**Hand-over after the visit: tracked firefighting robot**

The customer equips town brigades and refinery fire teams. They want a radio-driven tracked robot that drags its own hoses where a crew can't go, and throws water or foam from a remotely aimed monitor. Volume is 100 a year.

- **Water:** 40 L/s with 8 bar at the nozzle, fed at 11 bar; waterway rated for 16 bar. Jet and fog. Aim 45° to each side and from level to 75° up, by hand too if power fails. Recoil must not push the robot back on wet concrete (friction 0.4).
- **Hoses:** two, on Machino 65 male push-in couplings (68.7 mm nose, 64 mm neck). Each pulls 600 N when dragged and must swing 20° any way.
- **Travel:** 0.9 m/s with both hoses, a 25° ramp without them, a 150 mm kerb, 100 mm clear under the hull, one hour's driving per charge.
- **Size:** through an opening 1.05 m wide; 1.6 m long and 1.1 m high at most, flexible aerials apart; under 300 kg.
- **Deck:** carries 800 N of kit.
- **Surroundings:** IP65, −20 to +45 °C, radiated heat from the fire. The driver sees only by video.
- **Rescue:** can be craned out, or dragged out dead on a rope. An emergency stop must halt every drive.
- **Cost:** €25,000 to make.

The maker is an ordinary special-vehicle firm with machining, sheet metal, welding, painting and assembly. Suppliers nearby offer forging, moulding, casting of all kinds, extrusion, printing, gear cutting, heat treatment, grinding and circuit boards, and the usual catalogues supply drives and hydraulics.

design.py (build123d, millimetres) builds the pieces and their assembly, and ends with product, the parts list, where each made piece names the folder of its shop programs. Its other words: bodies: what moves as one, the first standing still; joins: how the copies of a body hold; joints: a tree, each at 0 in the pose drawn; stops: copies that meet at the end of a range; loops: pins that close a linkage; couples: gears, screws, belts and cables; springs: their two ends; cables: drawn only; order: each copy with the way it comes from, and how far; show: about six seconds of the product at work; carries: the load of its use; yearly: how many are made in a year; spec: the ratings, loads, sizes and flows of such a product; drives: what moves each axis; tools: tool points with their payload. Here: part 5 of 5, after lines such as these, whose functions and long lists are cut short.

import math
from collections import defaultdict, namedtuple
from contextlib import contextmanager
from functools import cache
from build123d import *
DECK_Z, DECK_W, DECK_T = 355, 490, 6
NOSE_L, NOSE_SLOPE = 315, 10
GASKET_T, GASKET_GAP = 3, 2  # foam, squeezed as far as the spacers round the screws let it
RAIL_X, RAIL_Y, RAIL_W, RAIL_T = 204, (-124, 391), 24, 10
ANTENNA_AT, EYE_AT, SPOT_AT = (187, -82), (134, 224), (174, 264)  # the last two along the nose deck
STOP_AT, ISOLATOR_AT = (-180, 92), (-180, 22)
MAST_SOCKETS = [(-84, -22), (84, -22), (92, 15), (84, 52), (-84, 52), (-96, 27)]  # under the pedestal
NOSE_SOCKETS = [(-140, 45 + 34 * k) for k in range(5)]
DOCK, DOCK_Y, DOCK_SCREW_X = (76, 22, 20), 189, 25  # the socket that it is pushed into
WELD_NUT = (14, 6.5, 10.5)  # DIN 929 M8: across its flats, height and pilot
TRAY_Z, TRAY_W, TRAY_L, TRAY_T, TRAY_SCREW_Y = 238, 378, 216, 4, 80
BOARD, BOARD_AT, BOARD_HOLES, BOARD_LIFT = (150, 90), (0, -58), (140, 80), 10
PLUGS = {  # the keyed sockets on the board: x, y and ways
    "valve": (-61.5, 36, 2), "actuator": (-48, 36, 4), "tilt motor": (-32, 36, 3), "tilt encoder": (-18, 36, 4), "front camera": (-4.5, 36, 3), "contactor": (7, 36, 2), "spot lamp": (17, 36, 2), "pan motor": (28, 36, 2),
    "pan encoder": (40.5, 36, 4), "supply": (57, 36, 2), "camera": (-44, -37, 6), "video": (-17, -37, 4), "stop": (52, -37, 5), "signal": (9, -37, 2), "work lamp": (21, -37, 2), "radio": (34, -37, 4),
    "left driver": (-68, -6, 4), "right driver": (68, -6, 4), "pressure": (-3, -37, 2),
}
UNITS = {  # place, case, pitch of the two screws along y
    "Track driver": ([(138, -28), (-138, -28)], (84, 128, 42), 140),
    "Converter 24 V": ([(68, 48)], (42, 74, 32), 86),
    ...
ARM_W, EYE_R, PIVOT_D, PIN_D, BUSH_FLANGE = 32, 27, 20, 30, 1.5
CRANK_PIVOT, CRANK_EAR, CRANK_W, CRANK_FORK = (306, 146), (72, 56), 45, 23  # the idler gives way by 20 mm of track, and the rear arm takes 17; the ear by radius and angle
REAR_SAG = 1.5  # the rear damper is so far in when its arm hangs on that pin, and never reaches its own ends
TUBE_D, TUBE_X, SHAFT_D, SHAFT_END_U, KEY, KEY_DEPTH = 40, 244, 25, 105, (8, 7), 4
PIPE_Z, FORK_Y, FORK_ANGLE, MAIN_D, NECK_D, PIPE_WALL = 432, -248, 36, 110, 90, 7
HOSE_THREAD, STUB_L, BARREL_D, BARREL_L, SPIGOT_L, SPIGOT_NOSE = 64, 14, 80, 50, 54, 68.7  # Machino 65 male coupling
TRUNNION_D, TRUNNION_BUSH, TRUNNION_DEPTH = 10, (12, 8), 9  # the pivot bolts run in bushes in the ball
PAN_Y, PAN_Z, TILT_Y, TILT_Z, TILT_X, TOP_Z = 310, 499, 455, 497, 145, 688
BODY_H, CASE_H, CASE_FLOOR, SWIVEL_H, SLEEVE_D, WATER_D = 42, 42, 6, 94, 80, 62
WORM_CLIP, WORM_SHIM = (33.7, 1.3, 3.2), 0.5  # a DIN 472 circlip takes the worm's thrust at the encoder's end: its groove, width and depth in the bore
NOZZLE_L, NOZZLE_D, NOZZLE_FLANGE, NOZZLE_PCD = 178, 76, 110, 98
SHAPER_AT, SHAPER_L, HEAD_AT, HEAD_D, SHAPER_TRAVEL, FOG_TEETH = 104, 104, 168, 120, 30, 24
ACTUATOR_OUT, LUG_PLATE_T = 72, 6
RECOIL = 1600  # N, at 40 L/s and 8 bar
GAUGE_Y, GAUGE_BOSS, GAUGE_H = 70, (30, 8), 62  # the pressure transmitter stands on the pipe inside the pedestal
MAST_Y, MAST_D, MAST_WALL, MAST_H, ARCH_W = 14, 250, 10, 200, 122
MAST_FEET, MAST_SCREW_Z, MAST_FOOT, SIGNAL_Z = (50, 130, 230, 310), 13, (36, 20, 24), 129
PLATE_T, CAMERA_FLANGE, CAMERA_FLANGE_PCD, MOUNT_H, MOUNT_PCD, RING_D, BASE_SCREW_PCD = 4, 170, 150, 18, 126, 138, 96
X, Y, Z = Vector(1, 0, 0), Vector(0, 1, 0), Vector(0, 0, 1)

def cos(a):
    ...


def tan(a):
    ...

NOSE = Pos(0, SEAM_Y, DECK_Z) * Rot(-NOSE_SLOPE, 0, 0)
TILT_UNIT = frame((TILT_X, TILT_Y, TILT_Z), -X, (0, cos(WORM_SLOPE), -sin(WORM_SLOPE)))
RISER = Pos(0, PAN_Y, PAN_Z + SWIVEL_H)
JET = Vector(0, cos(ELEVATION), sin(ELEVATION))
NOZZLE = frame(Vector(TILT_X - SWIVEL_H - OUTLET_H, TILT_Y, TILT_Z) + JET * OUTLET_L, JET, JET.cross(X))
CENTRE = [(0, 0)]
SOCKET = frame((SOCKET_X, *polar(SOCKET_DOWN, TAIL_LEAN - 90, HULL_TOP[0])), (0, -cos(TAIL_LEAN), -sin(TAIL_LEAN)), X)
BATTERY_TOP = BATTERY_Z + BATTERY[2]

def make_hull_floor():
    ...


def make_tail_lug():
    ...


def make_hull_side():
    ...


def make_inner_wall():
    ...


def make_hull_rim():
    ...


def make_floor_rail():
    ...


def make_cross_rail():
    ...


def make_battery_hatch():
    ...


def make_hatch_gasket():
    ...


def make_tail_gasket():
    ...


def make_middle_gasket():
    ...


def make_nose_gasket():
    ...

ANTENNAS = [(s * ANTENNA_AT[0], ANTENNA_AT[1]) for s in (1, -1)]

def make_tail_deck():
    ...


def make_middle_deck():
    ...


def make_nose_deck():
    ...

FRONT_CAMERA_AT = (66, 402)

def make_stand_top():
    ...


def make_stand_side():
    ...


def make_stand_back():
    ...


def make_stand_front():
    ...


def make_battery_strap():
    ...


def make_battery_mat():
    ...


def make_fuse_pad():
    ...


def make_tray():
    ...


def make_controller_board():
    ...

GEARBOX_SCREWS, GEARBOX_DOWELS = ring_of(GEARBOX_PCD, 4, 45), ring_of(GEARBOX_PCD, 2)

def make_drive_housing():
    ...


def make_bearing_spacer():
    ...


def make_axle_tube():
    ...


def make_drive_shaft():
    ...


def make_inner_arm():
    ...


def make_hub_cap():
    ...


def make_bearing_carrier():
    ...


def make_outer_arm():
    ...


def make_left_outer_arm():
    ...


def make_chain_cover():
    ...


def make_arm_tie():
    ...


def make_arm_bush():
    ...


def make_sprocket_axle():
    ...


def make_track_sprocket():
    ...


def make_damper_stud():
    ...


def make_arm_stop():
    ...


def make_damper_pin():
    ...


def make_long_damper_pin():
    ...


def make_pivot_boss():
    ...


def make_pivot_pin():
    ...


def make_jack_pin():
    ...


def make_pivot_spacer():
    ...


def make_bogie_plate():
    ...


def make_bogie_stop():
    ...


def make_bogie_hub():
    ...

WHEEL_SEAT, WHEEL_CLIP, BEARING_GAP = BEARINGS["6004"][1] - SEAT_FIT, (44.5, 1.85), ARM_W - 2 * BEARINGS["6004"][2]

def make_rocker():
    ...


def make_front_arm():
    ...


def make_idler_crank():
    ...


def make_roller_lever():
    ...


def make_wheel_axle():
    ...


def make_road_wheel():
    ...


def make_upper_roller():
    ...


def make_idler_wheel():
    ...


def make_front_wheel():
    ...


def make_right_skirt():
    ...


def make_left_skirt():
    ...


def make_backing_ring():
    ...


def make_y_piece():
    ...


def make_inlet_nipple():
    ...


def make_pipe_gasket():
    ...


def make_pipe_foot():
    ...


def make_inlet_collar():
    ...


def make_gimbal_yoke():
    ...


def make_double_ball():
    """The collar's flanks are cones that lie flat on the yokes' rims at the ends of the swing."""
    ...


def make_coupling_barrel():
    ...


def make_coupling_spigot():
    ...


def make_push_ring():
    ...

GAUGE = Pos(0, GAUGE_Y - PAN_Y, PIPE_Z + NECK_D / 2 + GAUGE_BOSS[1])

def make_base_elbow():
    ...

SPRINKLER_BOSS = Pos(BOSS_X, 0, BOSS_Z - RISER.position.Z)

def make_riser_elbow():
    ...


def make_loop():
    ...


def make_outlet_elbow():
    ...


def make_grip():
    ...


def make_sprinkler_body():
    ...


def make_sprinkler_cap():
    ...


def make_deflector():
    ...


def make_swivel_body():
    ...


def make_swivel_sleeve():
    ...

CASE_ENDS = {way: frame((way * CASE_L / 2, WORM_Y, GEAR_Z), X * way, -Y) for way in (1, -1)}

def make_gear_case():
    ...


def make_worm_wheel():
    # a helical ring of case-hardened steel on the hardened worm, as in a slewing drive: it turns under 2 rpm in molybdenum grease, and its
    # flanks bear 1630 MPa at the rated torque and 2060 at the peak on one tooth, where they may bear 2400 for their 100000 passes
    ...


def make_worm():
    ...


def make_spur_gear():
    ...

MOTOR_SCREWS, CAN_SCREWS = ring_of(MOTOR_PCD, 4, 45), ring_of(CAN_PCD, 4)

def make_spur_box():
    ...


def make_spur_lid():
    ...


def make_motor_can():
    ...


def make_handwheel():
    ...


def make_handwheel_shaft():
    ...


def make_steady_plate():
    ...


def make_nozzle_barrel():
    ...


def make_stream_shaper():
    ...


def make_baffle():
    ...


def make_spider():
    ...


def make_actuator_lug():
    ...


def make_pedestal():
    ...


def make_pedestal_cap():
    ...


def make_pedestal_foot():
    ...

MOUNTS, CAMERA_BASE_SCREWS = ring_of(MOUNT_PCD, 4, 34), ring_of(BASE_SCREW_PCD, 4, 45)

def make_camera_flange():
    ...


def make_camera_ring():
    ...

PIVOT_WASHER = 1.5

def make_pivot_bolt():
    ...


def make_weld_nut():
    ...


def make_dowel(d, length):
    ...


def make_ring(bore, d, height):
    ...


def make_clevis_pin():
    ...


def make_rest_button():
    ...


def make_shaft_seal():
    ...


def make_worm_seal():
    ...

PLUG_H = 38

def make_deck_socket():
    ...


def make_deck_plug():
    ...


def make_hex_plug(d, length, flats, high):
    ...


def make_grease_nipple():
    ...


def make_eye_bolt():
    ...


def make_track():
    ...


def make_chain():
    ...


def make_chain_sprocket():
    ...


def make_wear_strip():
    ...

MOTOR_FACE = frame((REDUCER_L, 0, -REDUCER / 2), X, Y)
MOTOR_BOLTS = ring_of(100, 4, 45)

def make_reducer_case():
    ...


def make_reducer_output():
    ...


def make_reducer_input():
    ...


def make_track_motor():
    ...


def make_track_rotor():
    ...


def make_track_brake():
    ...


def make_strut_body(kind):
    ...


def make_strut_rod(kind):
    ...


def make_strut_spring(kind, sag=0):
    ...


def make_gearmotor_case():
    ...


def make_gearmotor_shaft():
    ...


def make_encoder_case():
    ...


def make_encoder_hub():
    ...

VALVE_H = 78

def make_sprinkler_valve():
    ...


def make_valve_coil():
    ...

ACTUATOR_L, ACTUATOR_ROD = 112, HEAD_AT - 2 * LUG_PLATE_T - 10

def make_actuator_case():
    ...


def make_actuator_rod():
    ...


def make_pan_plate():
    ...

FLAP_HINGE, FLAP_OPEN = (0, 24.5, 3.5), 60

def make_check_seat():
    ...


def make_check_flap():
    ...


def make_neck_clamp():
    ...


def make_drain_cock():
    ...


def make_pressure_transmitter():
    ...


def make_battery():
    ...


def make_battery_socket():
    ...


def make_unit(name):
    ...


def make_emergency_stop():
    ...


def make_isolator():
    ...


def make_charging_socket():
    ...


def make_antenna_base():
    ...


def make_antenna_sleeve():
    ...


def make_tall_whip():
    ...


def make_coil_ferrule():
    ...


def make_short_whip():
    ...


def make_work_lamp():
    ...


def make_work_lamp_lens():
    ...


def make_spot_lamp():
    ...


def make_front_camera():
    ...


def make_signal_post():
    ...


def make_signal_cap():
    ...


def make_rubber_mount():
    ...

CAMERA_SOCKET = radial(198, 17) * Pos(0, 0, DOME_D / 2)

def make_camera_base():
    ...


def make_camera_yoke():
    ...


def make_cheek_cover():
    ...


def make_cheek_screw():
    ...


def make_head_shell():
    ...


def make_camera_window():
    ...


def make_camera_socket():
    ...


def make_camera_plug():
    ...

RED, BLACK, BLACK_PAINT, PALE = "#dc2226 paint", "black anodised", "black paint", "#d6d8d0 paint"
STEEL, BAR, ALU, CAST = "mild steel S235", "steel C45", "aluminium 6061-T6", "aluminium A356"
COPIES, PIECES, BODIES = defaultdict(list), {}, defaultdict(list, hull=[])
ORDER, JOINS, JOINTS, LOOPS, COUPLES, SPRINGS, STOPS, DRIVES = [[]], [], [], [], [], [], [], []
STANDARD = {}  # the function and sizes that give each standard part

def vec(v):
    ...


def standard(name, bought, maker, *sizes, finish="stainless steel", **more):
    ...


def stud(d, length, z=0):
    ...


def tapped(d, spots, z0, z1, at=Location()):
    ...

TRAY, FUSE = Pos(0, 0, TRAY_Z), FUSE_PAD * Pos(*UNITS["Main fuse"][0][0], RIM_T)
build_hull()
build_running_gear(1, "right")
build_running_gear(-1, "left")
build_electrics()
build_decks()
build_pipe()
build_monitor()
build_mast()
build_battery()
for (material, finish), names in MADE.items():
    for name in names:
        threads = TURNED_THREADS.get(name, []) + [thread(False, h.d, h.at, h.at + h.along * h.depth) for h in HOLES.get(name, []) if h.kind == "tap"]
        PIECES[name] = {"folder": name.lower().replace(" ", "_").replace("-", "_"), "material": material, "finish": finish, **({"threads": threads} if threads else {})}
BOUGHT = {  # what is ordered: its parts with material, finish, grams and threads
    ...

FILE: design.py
    "rest button DIN 6321 A 16 x 5, shank 8, hardened": [("Rest button", "tool steel", "blackened steel", 11)],
    "right-angle planetary reducer 25:1, frame 90, hollow shaft 25, 210 N m, flange with two dowel holes 6 H7": [
        ("Reducer case", "aluminium and steel", "aluminium", 4300, tapped(6, GEARBOX_SCREWS, 0, -20) + tapped(6, MOTOR_BOLTS, 0, -12, MOTOR_FACE)), ("Reducer output", "steel", "steel", 1100), ("Reducer input", "steel", "steel", 260)],
    "brushless motor 48 V 1000 W, 3.2 N m at 3000 rpm, 3500 rpm idle, Hall sensors, spring-applied brake 24 V 4 N m": [("Track motor", "aluminium and steel", BLACK_PAINT, 3100), ("Track rotor", "steel", "steel", 1400), ("Track brake", "steel", "zinc steel", 1100)],
    "rotary shaft seal 30 x 47 x 7, type AS, nbr": [("Shaft seal", "rubber NBR", "black rubber", 12)],
    "lip seal 8 x 12 x 3, type G, nbr": [("Worm seal", "rubber NBR", "black rubber", 0.4)],
    "two-spoke handwheel 125 with crank and steel hub, D-bore 8": [("Handwheel", "PA6-GF30 and steel", "black plastic", 150)],
    "engraved plate 96 x 22 x 1 with adhesive back: raise a lower jet to 42 degrees before panning": [("Pan plate", "aluminium", BLACK, 6)],
    "cartridge check valve 62 x 14 with flap, port 45, 16 bar": [("Check seat", "stainless steel 304", "stainless steel", 110), ("Check flap", "stainless steel 304", "stainless steel", 36)],
    "geared DC motor GM42P, 24 V 45 W, 110 rpm, 2.7 N m, Hall feedback": [("Gearmotor case", "steel and zinc", "steel", 700, tapped(4, MOTOR_SCREWS, 0, -8)), ("Gearmotor shaft", BAR, "steel", 12)],
    "multi-turn absolute encoder 42 mm, D-bore 8, CAN, 24 V, IP67": [("Encoder case", "aluminium", BLACK, 120), ("Encoder hub", "stainless steel 304", "stainless steel", 9)],
    "electric linear actuator 24 V, 500 N, 5 mm/s, stroke 30, self-locking, end switches, IP67": [
        ("Actuator case", "aluminium", BLACK, 380, tapped(6, CENTRE, 0, 12)), ("Actuator rod", "stainless steel 304", "stainless steel", 45, tapped(6, CENTRE, ACTUATOR_ROD, ACTUATOR_ROD - 12))],
    "solenoid water valve 24 V 8 W, DN15, M22 x 1.5, shut at rest": [("Sprinkler valve", "brass", "nickel", 620, stud(22, 12) + tapped(22, CENTRE, VALVE_H, VALVE_H - 14)), ("Valve coil", "copper and plastic", "black plastic", 260)],
    "low hexagon bolt M12 with dog point 10 x 9, class 80": [("Pivot bolt", "stainless steel 304", "stainless steel", 27, stud(12, 12.5))],
    "drain cock M16 x 1.5": [("Drain cock", "brass", "nickel", 130, stud(16, 12))],
    "pressure transmitter 0 to 25 bar, 4 to 20 mA, 24 V, M16 x 1.5 with sealing ring, with its plug, IP67": [("Pressure transmitter", "stainless steel 304", "stainless steel", 90, stud(16, 12))],
    "grease nipple M6, straight": [("Grease nipple", "stainless steel 304", "stainless steel", 3, stud(6, 5))],
    "hexagon weld nut DIN 929 M8": [("Weld nut", STEEL, "zinc steel", 6, tapped(8, CENTRE, -0.8, WELD_NUT[1]))],
    "lifting eye DIN 580 M10": [("Eye bolt", "stainless steel 304", "stainless steel", 100, stud(10, 17))],
    "lithium battery 48 V 60 Ah with protection board and thermistors, 100 A, with its own fuse, a drawer plug and four mounting ears": [("Battery", "lithium cells in a steel case", "#24508c paint", 27000)],
    "drawer socket 48 V 120 A with two sprung butt contacts, and two terminals for charging": [("Battery socket", "PA6-GF30", "black plastic", 90)],
    "emergency stop button 22 mm, two break contacts 24 V 10 A, IP67": [("Emergency stop", "PC", "red plastic", 60, stud(22, 10))],
    "battery isolator 48 V 100 A, IP67": [("Isolator", "PA6-GF30", "black plastic", 170, stud(22, 16, 16))],
    "charging socket 48 V 20 A with cap, M22, IP67": [("Charging socket", "PA6-GF30", "black plastic", 30, stud(22, 16))],
    "whip antenna with loading coil, 50 ohm, 900 long": [("Antenna base", "brass", "chrome", 230, stud(16, 12)), ("Antenna sleeve", "PVC", "black plastic", 8), ("Tall whip", "stainless spring steel 301", BLACK_PAINT, 35), ("Coil ferrule", "brass", "chrome", 6)],
    "whip antenna with open coil, 50 ohm, 500 long": [("Short whip", "spring steel and rubber", "black plastic", 110, stud(16, 12))],
    "LED work lamp 24 V 18 W on a stud, IP67": [("Work lamp", "aluminium", BLACK_PAINT, 380, stud(10, 16)), ("Work lamp lens", "PC", "chrome", 20)],
    "LED spot lamp 24 V 10 W on a swivel foot, IP67": [("Spot lamp", "aluminium", BLACK_PAINT, 420, stud(16, 10))],
    "driving camera 12 V 2 W, IP67": [("Front camera", "aluminium", "dark grey steel", 130, stud(6, 8))],
    "signal lamp 24 V 2 W with buzzer, stainless": [("Signal post", "stainless steel 304", "stainless steel", 190, stud(16, 14)), ("Signal cap", "PC", "red plastic", 10)],
    "rubber mount 15 x 18, M4 stud and M4 socket": [("Rubber mount", "rubber NR", "black rubber", 8, stud(4, PLATE_T) + tapped(4, CENTRE, MOUNT_H, MOUNT_H - 6))],
    "vehicle pan-tilt-zoom camera 115 mm, 12 V 15 W, IP66, RS-485 Pelco-D, with its geared motors, home sensors and slip ring": [
        ("Camera base", "aluminium", PALE, 480, tapped(4, CAMERA_BASE_SCREWS, 0, 10) + tapped(16, CENTRE, 0, -12, CAMERA_SOCKET)), ("Camera yoke", "aluminium", PALE, 720), ("Cheek cover", "aluminium", PALE, 70),
        ("Cheek screw", "stainless steel 304", "stainless steel", 0.5), ("Head shell", "aluminium", PALE, 560), ("Camera window", "glass", "black glass", 5)],
    "keyed panel socket M16, IP67, rear mounting, with its lead": [("Deck socket", "brass", "nickel", 22, stud(16, DECK_T + 9, DECK_T + 9))],
    "keyed cable plug M16, IP67, 7 A": [("Deck plug", "brass and PA6", "nickel", 28, tapped(16, CENTRE, 0, 9))],
    "circular connector M16, 6 ways, IP67, socket and plug": [("Camera socket", "brass", "nickel", 45, stud(16, 10)), ("Camera plug", "PA6", "black plastic", 14)],
}
for bought, parts in BOUGHT.items():
    for name, material, finish, grams, *threads in parts:
        PIECES[name] = {"bought": bought, "material": material, "finish": finish, "grams": grams, **({"threads": threads[0]} if threads else {})}

for name, bought, finish, grams in [
    ("Track driver", "brushless motor driver 48 V, 30 A, 70 A peak in the phases and 40 A from the battery, CAN, brake output", BLACK, 750), ("Converter 24 V", "quarter-brick DC converter 48 V to 24 V, 15 A, on a heat sink, input fuse 10 A", "aluminium", 220),
    ("Contactor", "contactor 48 V 150 A with precharge", "black plastic", 330), ("Main fuse", "fuse 100 A 80 V in its holder", "black plastic", 90),
    ("Control radio", "radio modem 12 V 2 W, 433 MHz", "#24508c paint", 60), ("Video transmitter", "video transmitter 12 V 5 W, two channels", "aluminium", 55),
]:
    standard(name, bought, make_unit, name, finish=finish, material="electronics in a case", grams=grams)
for kind, bought, weights in [  # chrome-silicon wire, under 1050 MPa when shut. The idler stands until the track pulls 2600 N; the drive gives 2200.
    ("Damper", "coil-over damper, 110 between eyes, stroke 14, spring 80 N/mm with 11 of preload", (75, 80, 180)),
    ("Recoil", "coil-over damper, 156 between eyes, stroke 20, spring 57 N/mm with 36 of preload", (85, 95, 430)),
]:
    for (part, maker, material, finish), grams in zip([("body", make_strut_body, "aluminium", BLACK), ("rod", make_strut_rod, "steel", "chrome"), ("spring", make_strut_spring, "spring steel", "zinc steel")], weights):
        standard(f"{kind} {part}", bought, maker, kind, finish=finish, material=material, grams=grams)
STANDARD["Rear damper spring"], PIECES["Rear damper spring"] = (make_strut_spring, "Damper", REAR_SAG), dict(PIECES["Damper spring"])
for part, grams in (("inner", 35), ("outer", 75)):
    PIECES[f"Bearing 3005 {part} ring"].update(bought="double-row ball bearing 3005-2RS, 25 x 47 x 16", material="bearing steel 100Cr6", grams=grams)
standard("Crank pin", "dowel pin ISO 8734, 20 x 45, stainless", make_dowel, PIVOT_D, CRANK_W, material="stainless steel 420", grams=110)
standard("Wheel spacer", "bearing spacer 20.2 x 26 x 8", make_ring, 20.2, 26, BEARING_GAP, finish="steel", material="steel", grams=13)
standard("Neck clamp", "band clip with bolt, 72 x 12, band 0.8", make_neck_clamp, finish=BLACK_PAINT, material="spring steel", grams=35, flexible=True)
standard("Trunnion bush", "bronze-backed PTFE bush 10 x 12 x 8", make_ring, TRUNNION_D, TRUNNION_BUSH[0] + 0.04, TRUNNION_BUSH[1], finish="bronze", material="phosphor bronze", grams=2)
standard("Pivot washer", "washer 12.3 x 21 x 1.5", make_ring, 12.3, 21, PIVOT_WASHER, material="stainless steel 304", grams=3)
standard("Worm shim", "shim ring DIN 988 25 x 32, 0.3 to 0.7, chosen for 0.05 of end play", make_ring, 25, 31.9, WORM_SHIM, finish="steel", material="spring steel", grams=1.2)
standard("Tube bush", "sintered bronze bush 25 x 32 x 16", make_ring, SHAFT_D + 0.02, 32, 16, finish="bronze", material="sintered bronze", grams=34)
standard("Damper spacer", "spacer 12.2 x 18 x 6, acetal", make_ring, 12.2, 18, 6, finish="black plastic", material="acetal (POM)", grams=1.2)
standard("Deck spacer", "spacer washer 6.4 x 12 x 2", make_ring, 6.4, 12, GASKET_GAP, material="stainless steel 304", grams=1.3)
standard("Board spacer", "aluminium spacer 3.2 x 6 x 10", make_ring, 3.2, 6, BOARD_LIFT, finish="aluminium", material="aluminium", grams=0.5)
standard("Handwheel washer", "large washer 4.3 x 16 x 1.2", make_ring, 4.3, 16, 1.2, material="stainless steel 304", grams=2)
standard("Drain plug", "screw plug M16 x 1.5 with sealing ring", make_hex_plug, 16, 10, 19, 7, finish=RED, material="brass", grams=35, threads=stud(16, 10))
standard("Key plug", "screw plug M8 with sealing ring", make_hex_plug, 8, 5, 10, 3, finish=RED, material="brass", grams=4, threads=stud(8, 5))
standard("Can gland", "low cable gland M16 x 1.5 with sealing washer", make_hex_plug, 16, 6, 19, 4, finish="black plastic", material="PA6", grams=5, threads=stud(16, 6))


def standard_part(name):
    maker, *sizes = STANDARD[name]
    return maker(*sizes)


# Electrics
# 48 V: battery (100 A) > drawer socket > main fuse 100 A > isolator > contactor > both track drivers (24 A, 40 A at most each), in 16 and 10 mm2; the charging socket goes to the battery's protection board.
# 24 V, 15 A: converter with a 10 A fuse, fed ahead of the contactor > board, by an XT60 (30 A) and 2.5 mm2. Each branch has a wire fuse, rated for its load at 85 C:
#   H-bridges 10 A; brakes, drivers' logic and contactor's coil (1.5 A) 4 A; lamps (1.3 A) 3 A; sprinkler valve (0.3 A) 1 A; encoders and pressure transmitter (0.1 A) 1 A; each camera's converter (0.8 A at most) 2 A.
# 12 V, 3 A and 5 V, 0.2 A: made on the board for the radios, the controller and the CAN and RS-485 buses; neither leaves the hull. Both buses have a TVS array at each of their sockets.
# Each camera has a 12 V converter of its own on the board, which limits its current: a short in its lead takes out that camera alone.
# Track motors: three phases of 6 mm2 from their driver; Hall sensors and the 24 V brake by a second cable to the same driver, which takes CAN and 24 V from the board.
# Pan and tilt motors (3.6 A peak), nozzle actuator (1.9 A): one H-bridge each, a JST VH (10 A) of 2, 3 and 4 ways, and 2 x 1 mm2; their worms and screw hold without power. Pan and tilt encoders: 24 V and CAN. Pressure transmitter: 4 to 20 mA by two wires.
# Sprinkler valve, work lamp, spot lamp and signal lamp: one low-side switch each. Pan-tilt camera: 12 V, video, and RS-485 for pan, tilt, zoom and focus and for their positions, by a 6-way cable.
# Stop button, by a 5-way JST VH and 4 x 1 mm2: one contact feeds the three H-bridges (9.1 A peak), the other the contactor's coil, the drivers' 24 V and the pan-tilt camera's converter (2.3 A). All seven drives lose power and the brakes close; sprinkler, lamps and front camera go on.
CABLES = []
GREY, PALE_CABLE, RED_CABLE = "dark grey rubber", "#d8d2c8 rubber", "red rubber"


def cable(d, finish, *corners):
    """A cable by its corners, each bent to a little over three diameters. A body's name among them holds for the corners after it."""
    body, spots = "hull", []
    for corner in corners:
        if isinstance(corner, str):
            body = corner
        else:
            spots.append((body, Vector(*vec(corner))))
    ways = [(b - a).normalized() for (_, a), (_, b) in zip(spots, spots[1:])]
    through = [[spots[0][0], vec(spots[0][1]), vec(ways[0])]]
    for (body, p), a, b in zip(spots[1:], ways, ways[1:]):
        leg = 3.3 * d * tan(a.get_angle(b) / 2)
        through += [[body, vec(p - a * leg), vec(a)], [body, vec(p + b * leg), vec(b)]] if leg > 0.2 else [[body, vec(p), vec(a)]]
    CABLES.append({"d": d, "finish": finish, "through": [*through, [spots[-1][0], vec(spots[-1][1]), vec(ways[-1])]]})


def from_plug(name, level, *via):
    """Up from a socket on the board to a level, and along that level."""
    x, y = PLUGS[name][0] + BOARD_AT[0], PLUGS[name][1] + BOARD_AT[1]
    return [(x, y, TRAY_Z + BOARD_LIFT + 9), (x, y, level), *[(*p, level) for p in via]]


def on_top(unit, dx, dy, level, which=0):
    """Down from a level to a terminal on a unit's top."""
    spots, (_, _, high), _ = UNITS[unit]
    x, y = spots[which]
    return [(x + dx, y + dy, level), (x + dx, y + dy, TRAY_Z + high)]


def by_mast(d, finish, inside, at, top, *outside):
    """A lead up to a socket of the middle deck, and the cable that rises from its plug."""
    cable(d, finish, *inside, (*at, inside[-1][2]), (*at, DECK_Z - DECK_T - 3))
    cable(d, finish, (*at, DECK_Z + PLUG_H), (*at, top), *outside)


def by_nose(inside, k, level, out, *outside):
    """Likewise through the nose deck, up from a level."""
    at = NOSE * Pos(*NOSE_SOCKETS[k])
    cable(5, "black rubber", *inside, at * Pos(0, 0, (level - at.position.Z) / cos(NOSE_SLOPE)), at * Pos(0, 0, -DECK_T - 3))
    cable(5, "black rubber", at * Pos(0, 0, PLUG_H), at * Pos(0, 0, out), *outside)


def wire_power():
    post_x, post_y, post_z = DOCK[0] / 2, DOCK_Y - DOCK[1] / 2, BATTERY_TOP + 13.5
    fuse_in, fuse_out = (FUSE * Pos(0, y, UNITS["Main fuse"][1][2]) for y in (-20, 20))
    cable(9, RED_CABLE, (-post_x, DOCK_Y - 4, post_z), (-RAIL_X, DOCK_Y - 4, post_z), (-RAIL_X, -150, post_z), fuse_in * Pos(-RAIL_X, 0, 100), fuse_in * Pos(0, 0, 100), fuse_in)
    cable(9, RED_CABLE, fuse_out, fuse_out * Pos(0, 0, 140), (-108, -150, 316), (-108, 8, 316), (-159, 8, 316))
    cable(9, RED_CABLE, (-157, 16, 332), (-30, 16, 332), *on_top("Contactor", -8, -14, 332))
    for which, s in enumerate((1, -1)):
        cable(7, RED_CABLE, *on_top("Contactor", 10 * s, 20, 326)[::-1], (s * 108, 90, 326), *on_top("Track driver", -30 * s, 56, 326, which))
        cable(10, "orange rubber", (s * 89, -40, 177), (s * 45, -40, 177), (s * 45, -150, 177), (s * 45, -150, 260), (s * 120, -150, 260), (s * 120, -92, 260))
        cable(5, GREY, (s * 91, 50, 177), (s * 25, 50, 177), (s * 25, -175, 177), (s * 25, -175, 264), (s * 146, -175, 264), (s * 146, -92, 264))
        cable(5, GREY, *from_plug(("right driver", "left driver")[which], 299), *on_top("Track driver", -22 * s, -36, 299, which))
    cable(7, "black rubber", (post_x, DOCK_Y - 4, post_z), (150, DOCK_Y - 4, post_z), (150, 132, post_z), (150, 100, 268), (150, 36, 268))
    cable(7, "black rubber", (20, post_y, post_z), (20, 130, post_z), (20, 130, 247), (-165, 130, 247), (-165, 94, 268), (-165, 36, 268))
    cable(4, RED_CABLE, (41, 30, 288), *on_top("Converter 24 V", -6, -18, 288))
    cable(4, "black rubber", (20, DOCK_Y, BATTERY_TOP + DOCK[2]), (20, DOCK_Y, 318), *on_top("Converter 24 V", -6, 30, 318))
    cable(6, RED_CABLE, *from_plug("supply", 292), *on_top("Converter 24 V", 8, -24, 292))
    cable(7, "orange rubber", SOCKET * Pos(0, 0, -16), SOCKET * Pos(0, 0, -60), (174, -170, post_z), (174, DOCK_Y + 5, post_z), (post_x, DOCK_Y + 5, post_z))
    cable(4, GREY, *from_plug("contactor", 272), (7, 17, 272))
    cable(6, GREY, *from_plug("stop", 286, (PLUGS["stop"][0], -138), (STOP_AT[0], -138), STOP_AT), (*STOP_AT, DECK_Z - 38))


def wire_radios():
    cable(4, GREY, *from_plug("radio", 286, (92, -95), (92, 78)), *on_top("Control radio", -16, 0, 286))
    cable(4, GREY, *from_plug("video", 276, (-80, -76), (-80, 72)), *on_top("Video transmitter", 16, -6, 276))
    for unit, (x, y) in zip(("Control radio", "Video transmitter"), ANTENNAS):
        cable(3, "black rubber", *on_top(unit, math.copysign(22, x), 6, 302)[::-1], (x, y, 302), (x, y, DECK_Z - 12))


def wire_mast():
    left, right, far_right, front_right, front_left, far_left = MAST_SOCKETS
    notch, plug = PIPE_Z + MAIN_D / 2 + 8, COPIES["Camera plug"][0] * Pos(0, 0, 70)
    x, y, z = (plug * Pos(0, 0, 26)).position
    by_mast(7, PALE_CABLE, from_plug("camera", 310), left, notch, (-9, -80, notch), (-9, -142, notch), (-62, -142, notch + 22), (-116, -84, 560), (x + 4, y - 10, 612), (x, y, z), plug)
    by_mast(6, PALE_CABLE, from_plug("work lamp", 312), right, notch, (9, -80, notch), (9, -140, notch), (36, -152, notch + 24), (36, -160, 574.5))
    by_mast(5, GREY, from_plug("signal", 322, (40, -20)), far_right, DECK_Z + SIGNAL_Z, (MAST_D / 2 - 14, MAST_Y, DECK_Z + SIGNAL_Z))
    by_mast(4, GREY, from_plug("pressure", 322), far_left, 575, (0, GAUGE_Y, 575), Pos(0, PAN_Y) * GAUGE * Pos(0, 0, GAUGE_H))
    gland_at, encoder = COPIES["Can gland"][1] * Pos(0, 0, 4), COPIES["Encoder case"][1] * Pos(0, 0, 28)
    x, y, z = gland_at.position
    by_mast(5, "black rubber", from_plug("pan motor", 308), front_right, 470, (37, 96, 470), (37, 150, 470), (x, y, 490), gland_at)
    x, y, z = encoder.position
    by_mast(5, "black rubber", from_plug("pan encoder", 298, (PLUGS["pan encoder"][0], 12), (-46, 12)), front_left, 490, (0, 100, 490), (0, 168, 490), (x, y, 490), (x, y, z - 21))


def wire_monitor():
    spot = NOSE * Pos(*SPOT_AT, -10)
    cable(3, "black rubber", *from_plug("spot lamp", 310, (48, 12), (48, 110)), (120, 240, 296), (SPOT_AT[0], 370, 290), spot * Pos(0, 0, -10), spot)
    x, y = FRONT_CAMERA_AT
    by_nose([*from_plug("front camera", 282, (-6, 100)), (-6, 140, 307), (-26, 168, 307), (-70, 250, 307)], 4, 295, 76, (-60, 396, 403), (x - 19, 396, 403))
    valve, gland_at, encoder = RISER * SPRINKLER_BOSS * Pos(-50, -59, VALVE_H / 2), COPIES["Can gland"][0] * Pos(0, 0, 4), TILT_UNIT * CASE_ENDS[1] * Pos(0, 0, 28)
    actuator = NOZZLE * Pos(ACTUATOR_OUT, 0, 40)
    ends = {
        "valve": [(-28, 296, 740), valve * Pos(-26, 0, 0), valve],
        "actuator": [(-50, 330, 730), (-80, 380, 716), (-84, 410, 620), (-96, 440, 560), "tilt", (-96, TILT_Y + 30, TILT_Z + 10), actuator.position - X * 50, actuator.position - X * 17],
        "tilt motor": [(0, 364, 700), (82, 384, 710), (82, 450, 690), gland_at * Pos(0, 0, 24), gland_at],
        "tilt encoder": [(0, 374, 690), (122, 388, 690), encoder.position + X * 42, encoder.position + X * 21],
    }
    for k, (name, end) in enumerate(ends.items()):
        lane, y = -64 + 7 * k, PAN_Y + 9 * k
        start = from_plug(name, 284, (lane, 12), (lane, 110)) + [(lane, 150 + 6 * k, 298)]
        by_nose(start, k, 298, 76, (-92, y, 470), (-92, y, 560), (-120, y - 4, 640), "pan", (-62, y - 4, 694), *end)


wire_power()
wire_radios()
wire_mast()
wire_monitor()


if __name__ == "__main__":
    assembly = Compound(children=[
        *[place * make_hull_floor() for place in COPIES["Hull floor"]],  # Hull floor
        *[place * make_hull_side() for place in COPIES["Hull side"]],  # Hull side
        *[place * make_floor_rail() for place in COPIES["Floor rail"]],  # Floor rail
        *[place * make_cross_rail() for place in COPIES["Cross rail"]],  # Cross rail
        *[place * make_fuse_pad() for place in COPIES["Fuse pad"]],  # Fuse pad
        *[place * make_inner_wall() for place in COPIES["Inner wall"]],  # Inner wall
        *[place * make_hull_rim() for place in COPIES["Hull rim"]],  # Hull rim
        *[place * make_damper_stud() for place in COPIES["Damper stud"]],  # Damper stud
        *[place * make_arm_stop() for place in COPIES["Arm stop"]],  # Arm stop
        *[place * make_pivot_boss() for place in COPIES["Pivot boss"]],  # Pivot boss
        *[place * make_jack_pin() for place in COPIES["Jack pin"]],  # Jack pin
        *[place * make_tail_lug() for place in COPIES["Tail lug"]],  # Tail lug
        *[place * make_charging_socket() for place in COPIES["Charging socket"]],  # Charging socket
        *[place * make_drive_housing() for place in COPIES["Drive housing"]],  # Drive housing
        *[place * make_axle_tube() for place in COPIES["Axle tube"]],  # Axle tube
        *[place * standard_part("Tube bush") for place in COPIES["Tube bush"]],  # Tube bush
        *[place * standard_part("Dowel 6x20") for place in COPIES["Dowel 6x20"]],  # Dowel 6x20
        *[place * standard_part("Dowel 6x16") for place in COPIES["Dowel 6x16"]],  # Dowel 6x16
        *[place * make_shaft_seal() for place in COPIES["Shaft seal"]],  # Shaft seal
        *[place * make_drive_shaft() for place in COPIES["Drive shaft"]],  # Drive shaft
        *[place * standard_part("Bearing 6206 inner ring") for place in COPIES["Bearing 6206 inner ring"]],  # Bearing 6206 inner ring
        *[place * standard_part("Bearing 6206 outer ring") for place in COPIES["Bearing 6206 outer ring"]],  # Bearing 6206 outer ring
        *[place * make_bearing_spacer() for place in COPIES["Bearing spacer"]],  # Bearing spacer
        *[place * standard_part("Key 8x7x40") for place in COPIES["Key 8x7x40"]],  # Key 8x7x40
        *[place * standard_part("Cap screw M6x16") for place in COPIES["Cap screw M6x16"]],  # Cap screw M6x16
        *[place * make_reducer_case() for place in COPIES["Reducer case"]],  # Reducer case
        *[place * make_reducer_output() for place in COPIES["Reducer output"]],  # Reducer output
        *[place * make_reducer_input() for place in COPIES["Reducer input"]],  # Reducer input
        *[place * standard_part("Cap screw M6x90") for place in COPIES["Cap screw M6x90"]],  # Cap screw M6x90
        *[place * make_track_motor() for place in COPIES["Track motor"]],  # Track motor
        *[place * make_track_rotor() for place in COPIES["Track rotor"]],  # Track rotor
        *[place * make_track_brake() for place in COPIES["Track brake"]],  # Track brake
        *[place * make_pivot_pin() for place in COPIES["Pivot pin"]],  # Pivot pin
        *[place * standard_part("Hex bolt M10x60") for place in COPIES["Hex bolt M10x60"]],  # Hex bolt M10x60
        *[place * standard_part("Thin nut M10") for place in COPIES["Thin nut M10"]],  # Thin nut M10
        *[place * make_inner_arm() for place in COPIES["Inner arm"]],  # Inner arm
        *[place * make_arm_bush() for place in COPIES["Arm bush"]],  # Arm bush
        *[place * make_hub_cap() for place in COPIES["Hub cap"]],  # Hub cap
        *[place * standard_part("Bearing 6005 inner ring") for place in COPIES["Bearing 6005 inner ring"]],  # Bearing 6005 inner ring
        *[place * standard_part("Bearing 6005 outer ring") for place in COPIES["Bearing 6005 outer ring"]],  # Bearing 6005 outer ring
        *[place * standard_part("Painted flush screw M5x16") for place in COPIES["Painted flush screw M5x16"]],  # Painted flush screw M5x16
        *[place * make_arm_tie() for place in COPIES["Arm tie"]],  # Arm tie
        *[place * standard_part("Hex bolt M10x30") for place in COPIES["Hex bolt M10x30"]],  # Hex bolt M10x30
        *[place * standard_part("Button screw M6x10") for place in COPIES["Button screw M6x10"]],  # Button screw M6x10
        *[place * make_damper_pin() for place in COPIES["Damper pin"]],  # Damper pin
        *[place * standard_part("Thin nut M12") for place in COPIES["Thin nut M12"]],  # Thin nut M12
        *[place * standard_part("Circlip 40") for place in COPIES["Circlip 40"]],  # Circlip 40
        *[place * standard_part("Damper body") for place in COPIES["Damper body"]],  # Damper body
        *[place * standard_part("Damper rod") for place in COPIES["Damper rod"]],  # Damper rod
        *[place * standard_part("Damper spring") for place in COPIES["Damper spring"]],  # Damper spring
        *[place * standard_part("Rear damper spring") for place in COPIES["Rear damper spring"]],  # Rear damper spring
        *[place * standard_part("Circlip 12") for place in COPIES["Circlip 12"]],  # Circlip 12
        *[place * make_sprocket_axle() for place in COPIES["Sprocket axle"]],  # Sprocket axle
        *[place * make_track_sprocket() for place in COPIES["Track sprocket"]],  # Track sprocket
        *[place * standard_part("Cap screw M8x20") for place in COPIES["Cap screw M8x20"]],  # Cap screw M8x20
        *[place * make_bogie_hub() for place in COPIES["Bogie hub"]],  # Bogie hub
        *[place * make_bogie_plate() for place in COPIES["Bogie plate"]],  # Bogie plate
        *[place * standard_part("Plain bush 20") for place in COPIES["Plain bush 20"]],  # Plain bush 20
        *[place * make_rocker() for place in COPIES["Rocker"]],  # Rocker
        *[place * standard_part("Plain bush 12") for place in COPIES["Plain bush 12"]],  # Plain bush 12
        *[place * standard_part("Circlip 42") for place in COPIES["Circlip 42"]],  # Circlip 42
        *[place * standard_part("Bearing 6004 inner ring") for place in COPIES["Bearing 6004 inner ring"]],  # Bearing 6004 inner ring
        *[place * standard_part("Bearing 6004 outer ring") for place in COPIES["Bearing 6004 outer ring"]],  # Bearing 6004 outer ring
        *[place * standard_part("Wheel spacer") for place in COPIES["Wheel spacer"]],  # Wheel spacer
        *[place * make_wheel_axle() for place in COPIES["Wheel axle"]],  # Wheel axle
        *[place * make_road_wheel() for place in COPIES["Road wheel"]],  # Road wheel
        *[place * standard_part("Hex bolt M10x25") for place in COPIES["Hex bolt M10x25"]],  # Hex bolt M10x25
        *[place * standard_part("Shoulder screw 12x45") for place in COPIES["Shoulder screw 12x45"]],  # Shoulder screw 12x45
        *[place * standard_part("Lock nut M10") for place in COPIES["Lock nut M10"]],  # Lock nut M10
        *[place * standard_part("Rocker pin") for place in COPIES["Rocker pin"]],  # Rocker pin
        *[place * standard_part("Damper spacer") for place in COPIES["Damper spacer"]],  # Damper spacer
        *[place * make_clevis_pin() for place in COPIES["Clevis pin"]],  # Clevis pin
        *[place * make_front_arm() for place in COPIES["Front arm"]],  # Front arm
        *[place * make_idler_crank() for place in COPIES["Idler crank"]],  # Idler crank
        *[place * standard_part("Crank pin") for place in COPIES["Crank pin"]],  # Crank pin
        *[place * make_front_wheel() for place in COPIES["Front wheel"]],  # Front wheel
        *[place * standard_part("Hex bolt M10x45") for place in COPIES["Hex bolt M10x45"]],  # Hex bolt M10x45
        *[place * make_idler_wheel() for place in COPIES["Idler wheel"]],  # Idler wheel
        *[place * make_long_damper_pin() for place in COPIES["Long damper pin"]],  # Long damper pin
        *[place * standard_part("Recoil body") for place in COPIES["Recoil body"]],  # Recoil body
        *[place * standard_part("Recoil rod") for place in COPIES["Recoil rod"]],  # Recoil rod
        *[place * standard_part("Recoil spring") for place in COPIES["Recoil spring"]],  # Recoil spring
        *[place * make_roller_lever() for place in COPIES["Roller lever"]],  # Roller lever
        *[place * make_rest_button() for place in COPIES["Rest button"]],  # Rest button
        *[place * make_upper_roller() for place in COPIES["Upper roller"]],  # Upper roller
        *[place * make_pivot_spacer() for place in COPIES["Pivot spacer"]],  # Pivot spacer
        *[place * make_track() for place in COPIES["Track"]],  # Track
        *[place * make_outer_arm() for place in COPIES["Outer arm"]],  # Outer arm
        *[place * make_bearing_carrier() for place in COPIES["Bearing carrier"]],  # Bearing carrier
        *[place * standard_part("Bearing 3005 inner ring") for place in COPIES["Bearing 3005 inner ring"]],  # Bearing 3005 inner ring
        *[place * standard_part("Bearing 3005 outer ring") for place in COPIES["Bearing 3005 outer ring"]],  # Bearing 3005 outer ring
        *[place * standard_part("Flush screw M10x30") for place in COPIES["Flush screw M10x30"]],  # Flush screw M10x30
        *[place * make_right_skirt() for place in COPIES["Right skirt"]],  # Right skirt
        *[place * make_bogie_stop() for place in COPIES["Bogie stop"]],  # Bogie stop
        *[place * standard_part("Painted flush screw M8x20") for place in COPIES["Painted flush screw M8x20"]],  # Painted flush screw M8x20
        *[place * standard_part("Hex bolt M8x20") for place in COPIES["Hex bolt M8x20"]],  # Hex bolt M8x20
        *[place * standard_part("Key 8x7x32") for place in COPIES["Key 8x7x32"]],  # Key 8x7x32
        *[place * make_chain_sprocket() for place in COPIES["Chain sprocket"]],  # Chain sprocket
        *[place * standard_part("Set screw M6x10") for place in COPIES["Set screw M6x10"]],  # Set screw M6x10
        *[place * make_chain() for place in COPIES["Chain"]],  # Chain
        *[place * make_chain_cover() for place in COPIES["Chain cover"]],  # Chain cover
        *[place * make_wear_strip() for place in COPIES["Wear strip"]],  # Wear strip
        *[place * standard_part("Hex bolt M6x50") for place in COPIES["Hex bolt M6x50"]],  # Hex bolt M6x50
        *[place * make_left_outer_arm() for place in COPIES["Left outer arm"]],  # Left outer arm
        *[place * make_left_skirt() for place in COPIES["Left skirt"]],  # Left skirt
        *[place * make_battery_strap() for place in COPIES["Battery strap"]],  # Battery strap
        *[place * make_weld_nut() for place in COPIES["Weld nut"]],  # Weld nut
        *[place * standard_part("Cap screw M6x12") for place in COPIES["Cap screw M6x12"]],  # Cap screw M6x12
        *[place * make_battery_socket() for place in COPIES["Battery socket"]],  # Battery socket
        *[place * standard_part("Cap screw M4x8") for place in COPIES["Cap screw M4x8"]],  # Cap screw M4x8
        *[place * standard_part("Main fuse") for place in COPIES["Main fuse"]],  # Main fuse
        *[place * make_tray() for place in COPIES["Tray"]],  # Tray
        *[place * standard_part("Track driver") for place in COPIES["Track driver"]],  # Track driver
        *[place * standard_part("Converter 24 V") for place in COPIES["Converter 24 V"]],  # Converter 24 V
        *[place * standard_part("Contactor") for place in COPIES["Contactor"]],  # Contactor
        *[place * standard_part("Control radio") for place in COPIES["Control radio"]],  # Control radio
        *[place * standard_part("Video transmitter") for place in COPIES["Video transmitter"]],  # Video transmitter
        *[place * standard_part("Board spacer") for place in COPIES["Board spacer"]],  # Board spacer
        *[place * make_controller_board() for place in COPIES["Controller board"]],  # Controller board
        *[place * standard_part("Cap screw M3x16") for place in COPIES["Cap screw M3x16"]],  # Cap screw M3x16
        *[place * make_tail_gasket() for place in COPIES["Tail gasket"]],  # Tail gasket
        *[place * standard_part("Deck spacer") for place in COPIES["Deck spacer"]],  # Deck spacer
        *[place * make_tail_deck() for place in COPIES["Tail deck"]],  # Tail deck
        *[place * standard_part("Flush screw M6x16") for place in COPIES["Flush screw M6x16"]],  # Flush screw M6x16
        *[place * make_middle_gasket() for place in COPIES["Middle gasket"]],  # Middle gasket
        *[place * make_middle_deck() for place in COPIES["Middle deck"]],  # Middle deck
        *[place * make_isolator() for place in COPIES["Isolator"]],  # Isolator
        *[place * make_emergency_stop() for place in COPIES["Emergency stop"]],  # Emergency stop
        *[place * make_antenna_base() for place in COPIES["Antenna base"]],  # Antenna base
        *[place * make_antenna_sleeve() for place in COPIES["Antenna sleeve"]],  # Antenna sleeve
        *[place * make_tall_whip() for place in COPIES["Tall whip"]],  # Tall whip
        *[place * make_coil_ferrule() for place in COPIES["Coil ferrule"]],  # Coil ferrule
        *[place * make_short_whip() for place in COPIES["Short whip"]],  # Short whip
        *[place * make_deck_socket() for place in COPIES["Deck socket"]],  # Deck socket
        *[place * make_deck_plug() for place in COPIES["Deck plug"]],  # Deck plug
        *[place * make_nose_gasket() for place in COPIES["Nose gasket"]],  # Nose gasket
        *[place * make_nose_deck() for place in COPIES["Nose deck"]],  # Nose deck
        *[place * make_stand_side() for place in COPIES["Stand side"]],  # Stand side
        *[place * make_stand_back() for place in COPIES["Stand back"]],  # Stand back
        *[place * make_stand_front() for place in COPIES["Stand front"]],  # Stand front
        *[place * make_stand_top() for place in COPIES["Stand top"]],  # Stand top
        *[place * make_spot_lamp() for place in COPIES["Spot lamp"]],  # Spot lamp
        *[place * make_eye_bolt() for place in COPIES["Eye bolt"]],  # Eye bolt
        *[place * make_front_camera() for place in COPIES["Front camera"]],  # Front camera
        *[place * make_pedestal_foot() for place in COPIES["Pedestal foot"]],  # Pedestal foot
        *[place * standard_part("Cap screw M6x30") for place in COPIES["Cap screw M6x30"]],  # Cap screw M6x30
        *[place * make_pipe_foot() for place in COPIES["Pipe foot"]],  # Pipe foot
        *[place * standard_part("Cap screw M6x10") for place in COPIES["Cap screw M6x10"]],  # Cap screw M6x10
        *[place * make_base_elbow() for place in COPIES["Base elbow"]],  # Base elbow
        *[place * make_drain_cock() for place in COPIES["Drain cock"]],  # Drain cock
        *[place * make_pressure_transmitter() for place in COPIES["Pressure transmitter"]],  # Pressure transmitter
        *[place * make_pipe_gasket() for place in COPIES["Pipe gasket"]],  # Pipe gasket
        *[place * make_y_piece() for place in COPIES["Y-piece"]],  # Y-piece
        *[place * make_inlet_nipple() for place in COPIES["Inlet nipple"]],  # Inlet nipple
        *[place * standard_part("Drain plug") for place in COPIES["Drain plug"]],  # Drain plug
        *[place * standard_part("Cap screw M8x30") for place in COPIES["Cap screw M8x30"]],  # Cap screw M8x30
        *[place * make_check_seat() for place in COPIES["Check seat"]],  # Check seat
        *[place * make_check_flap() for place in COPIES["Check flap"]],  # Check flap
        *[place * make_inlet_collar() for place in COPIES["Inlet collar"]],  # Inlet collar
        *[place * make_double_ball() for place in COPIES["Double ball"]],  # Double ball
        *[place * standard_part("Trunnion bush") for place in COPIES["Trunnion bush"]],  # Trunnion bush
        *[place * make_gimbal_yoke() for place in COPIES["Gimbal yoke"]],  # Gimbal yoke
        *[place * standard_part("O-ring 69") for place in COPIES["O-ring 69"]],  # O-ring 69
        *[place * standard_part("Neck clamp") for place in COPIES["Neck clamp"]],  # Neck clamp
        *[place * standard_part("O-ring 56") for place in COPIES["O-ring 56"]],  # O-ring 56
        *[place * standard_part("Pivot washer") for place in COPIES["Pivot washer"]],  # Pivot washer
        *[place * make_pivot_bolt() for place in COPIES["Pivot bolt"]],  # Pivot bolt
        *[place * make_coupling_barrel() for place in COPIES["Coupling barrel"]],  # Coupling barrel
        *[place * make_coupling_spigot() for place in COPIES["Coupling spigot"]],  # Coupling spigot
        *[place * make_push_ring() for place in COPIES["Push ring"]],  # Push ring
        *[place * make_swivel_body() for place in COPIES["Swivel body"]],  # Swivel body
        *[place * make_gear_case() for place in COPIES["Gear case"]],  # Gear case
        *[place * standard_part("Flush screw M6x60") for place in COPIES["Flush screw M6x60"]],  # Flush screw M6x60
        *[place * make_riser_elbow() for place in COPIES["Riser elbow"]],  # Riser elbow
        *[place * make_backing_ring() for place in COPIES["Backing ring"]],  # Backing ring
        *[place * make_loop() for place in COPIES["Loop"]],  # Loop
        *[place * make_outlet_elbow() for place in COPIES["Outlet elbow"]],  # Outlet elbow
        *[place * make_swivel_sleeve() for place in COPIES["Swivel sleeve"]],  # Swivel sleeve
        *[place * standard_part("O-ring 115") for place in COPIES["O-ring 115"]],  # O-ring 115
        *[place * make_worm_wheel() for place in COPIES["Worm wheel"]],  # Worm wheel
        *[place * standard_part("Cap screw M5x50") for place in COPIES["Cap screw M5x50"]],  # Cap screw M5x50
        *[place * standard_part("O-ring 71") for place in COPIES["O-ring 71"]],  # O-ring 71
        *[place * standard_part("O-ring 75") for place in COPIES["O-ring 75"]],  # O-ring 75
        *[place * standard_part("Race ball") for place in COPIES["Race ball"]],  # Race ball
        *[place * standard_part("Set screw M12x16") for place in COPIES["Set screw M12x16"]],  # Set screw M12x16
        *[place * make_grease_nipple() for place in COPIES["Grease nipple"]],  # Grease nipple
        *[place * standard_part("Bearing 6201 inner ring") for place in COPIES["Bearing 6201 inner ring"]],  # Bearing 6201 inner ring
        *[place * standard_part("Bearing 6201 outer ring") for place in COPIES["Bearing 6201 outer ring"]],  # Bearing 6201 outer ring
        *[place * make_spur_box() for place in COPIES["Spur box"]],  # Spur box
        *[place * make_gearmotor_case() for place in COPIES["Gearmotor case"]],  # Gearmotor case
        *[place * make_gearmotor_shaft() for place in COPIES["Gearmotor shaft"]],  # Gearmotor shaft
        *[place * standard_part("Flush screw M4x12") for place in COPIES["Flush screw M4x12"]],  # Flush screw M4x12
        *[place * make_motor_can() for place in COPIES["Motor can"]],  # Motor can
        *[place * standard_part("Flush screw M3x12") for place in COPIES["Flush screw M3x12"]],  # Flush screw M3x12
        *[place * standard_part("Can gland") for place in COPIES["Can gland"]],  # Can gland
        *[place * make_worm() for place in COPIES["Worm"]],  # Worm
        *[place * standard_part("Worm shim") for place in COPIES["Worm shim"]],  # Worm shim
        *[place * standard_part("Circlip 32") for place in COPIES["Circlip 32"]],  # Circlip 32
        *[place * make_encoder_case() for place in COPIES["Encoder case"]],  # Encoder case
        *[place * make_encoder_hub() for place in COPIES["Encoder hub"]],  # Encoder hub
        *[place * standard_part("Cap screw M4x10") for place in COPIES["Cap screw M4x10"]],  # Cap screw M4x10
        *[place * make_spur_gear() for place in COPIES["Spur gear"]],  # Spur gear
        *[place * standard_part("Set screw M5x6") for place in COPIES["Set screw M5x6"]],  # Set screw M5x6
        *[place * standard_part("Key plug") for place in COPIES["Key plug"]],  # Key plug
        *[place * make_spur_lid() for place in COPIES["Spur lid"]],  # Spur lid

        *[place * make_worm_seal() for place in COPIES["Worm seal"]],  # Worm seal
        *[place * standard_part("Button screw M4x10") for place in COPIES["Button screw M4x10"]],  # Button screw M4x10
        *[place * make_handwheel() for place in COPIES["Handwheel"]],  # Handwheel
        *[place * standard_part("Handwheel washer") for place in COPIES["Handwheel washer"]],  # Handwheel washer
        *[place * make_pan_plate() for place in COPIES["Pan plate"]],  # Pan plate
        *[place * make_nozzle_barrel() for place in COPIES["Nozzle barrel"]],  # Nozzle barrel
        *[place * make_baffle() for place in COPIES["Baffle"]],  # Baffle
        *[place * make_spider() for place in COPIES["Spider"]],  # Spider
        *[place * standard_part("Cap screw M8x25") for place in COPIES["Cap screw M8x25"]],  # Cap screw M8x25
        *[place * standard_part("Cap screw M5x20") for place in COPIES["Cap screw M5x20"]],  # Cap screw M5x20
        *[place * make_actuator_lug() for place in COPIES["Actuator lug"]],  # Actuator lug
        *[place * standard_part("Cap screw M5x25") for place in COPIES["Cap screw M5x25"]],  # Cap screw M5x25
        *[place * make_actuator_case() for place in COPIES["Actuator case"]],  # Actuator case
        *[place * make_actuator_rod() for place in COPIES["Actuator rod"]],  # Actuator rod
        *[place * make_stream_shaper() for place in COPIES["Stream shaper"]],  # Stream shaper
        *[place * standard_part("Cap screw M5x16") for place in COPIES["Cap screw M5x16"]],  # Cap screw M5x16
        *[place * make_handwheel_shaft() for place in COPIES["Handwheel shaft"]],  # Handwheel shaft
        *[place * make_steady_plate() for place in COPIES["Steady plate"]],  # Steady plate
        *[place * standard_part("Button screw M5x12") for place in COPIES["Button screw M5x12"]],  # Button screw M5x12
        *[place * make_grip() for place in COPIES["Grip"]],  # Grip
        *[place * standard_part("Washer M8") for place in COPIES["Washer M8"]],  # Washer M8
        *[place * make_sprinkler_valve() for place in COPIES["Sprinkler valve"]],  # Sprinkler valve
        *[place * make_valve_coil() for place in COPIES["Valve coil"]],  # Valve coil
        *[place * make_sprinkler_body() for place in COPIES["Sprinkler body"]],  # Sprinkler body
        *[place * make_sprinkler_cap() for place in COPIES["Sprinkler cap"]],  # Sprinkler cap
        *[place * make_deflector() for place in COPIES["Deflector"]],  # Deflector
        *[place * make_pedestal() for place in COPIES["Pedestal"]],  # Pedestal
        *[place * make_pedestal_cap() for place in COPIES["Pedestal cap"]],  # Pedestal cap
        *[place * make_signal_post() for place in COPIES["Signal post"]],  # Signal post
        *[place * make_signal_cap() for place in COPIES["Signal cap"]],  # Signal cap
        *[place * make_work_lamp() for place in COPIES["Work lamp"]],  # Work lamp
        *[place * make_work_lamp_lens() for place in COPIES["Work lamp lens"]],  # Work lamp lens
        *[place * make_camera_flange() for place in COPIES["Camera flange"]],  # Camera flange
        *[place * make_rubber_mount() for place in COPIES["Rubber mount"]],  # Rubber mount
        *[place * make_camera_base() for place in COPIES["Camera base"]],  # Camera base
        *[place * make_camera_yoke() for place in COPIES["Camera yoke"]],  # Camera yoke
        *[place * make_head_shell() for place in COPIES["Head shell"]],  # Head shell
        *[place * make_camera_window() for place in COPIES["Camera window"]],  # Camera window
        *[place * make_cheek_cover() for place in COPIES["Cheek cover"]],  # Cheek cover
        *[place * make_cheek_screw() for place in COPIES["Cheek screw"]],  # Cheek screw
        *[place * make_camera_ring() for place in COPIES["Camera ring"]],  # Camera ring
        *[place * make_camera_socket() for place in COPIES["Camera socket"]],  # Camera socket
        *[place * make_camera_plug() for place in COPIES["Camera plug"]],  # Camera plug
        *[place * standard_part("Button screw M4x8") for place in COPIES["Button screw M4x8"]],  # Button screw M4x8
        *[place * make_battery() for place in COPIES["Battery"]],  # Battery
        *[place * make_battery_hatch() for place in COPIES["Battery hatch"]],  # Battery hatch
        *[place * make_battery_mat() for place in COPIES["Battery mat"]],  # Battery mat
        *[place * make_hatch_gasket() for place in COPIES["Hatch gasket"]],  # Hatch gasket
        *[place * standard_part("Flush screw M6x20") for place in COPIES["Flush screw M6x20"]],  # Flush screw M6x20
    ])

product = {
    "name": "Tracked firefighting robot",
    "yearly": 100,
    "pieces": PIECES,
    "bodies": BODIES,
    "joins": JOINS,
    "joints": JOINTS,
    "stops": STOPS,
    "loops": LOOPS,
    "couples": COUPLES,
    "springs": SPRINGS,
    "drives": DRIVES,
    "tools": [{"on": "Nozzle barrel-1", "at": vec(NOZZLE * Pos(0, 0, NOZZLE_L)), "payload_kg": 2}],  # the water that fills the nozzle
    "cables": CABLES,
    "order": ORDER[0],
    "show": [
        {"move": {"right drive": 360, "left drive": 360, "camera pan": 40}, "seconds": 1.5},
        {"move": {"pan": 40, "tilt": -27, "camera tilt": 30}, "seconds": 1.5},
        {"move": {"pan": -40, "spray": -SHAPER_TRAVEL, "camera pan": -40}, "seconds": 2},
        {"move": {"pan": 0, "tilt": 0, "spray": 0, "camera pan": 0, "camera tilt": 0}, "seconds": 1.5},
    ],
    "carries": [{"on": ["Middle deck-1"], "newtons": 800}, {"on": ["Nozzle barrel-1"], "newtons": RECOIL, "way": vec(-JET)}],
    "spec": {
        "grams": 250000,
        "volts": 48,
        "watts": 2300,
        "ip": 65,
        "run_hours": 1,
        "flows": [{"of": "water", "bar": 11, "in": vec(mouth_at * Pos(0, 0, SPIGOT_L - 3)), "out": vec(NOZZLE * Pos(WATER_D / 2 + 1, 0, NOZZLE_L + 1)), "open": {f"{name} inlet flap": FLAP_OPEN}, "shut": {f"{name} inlet flap": 0}} for name, mouth_at in zip(("right", "left"), COPIES["Coupling spigot"])],
        "loads": [{"in": name, "bar": 16} for name in ("Y-piece-1", "Loop-1", "Nozzle barrel-1")],
    },
}
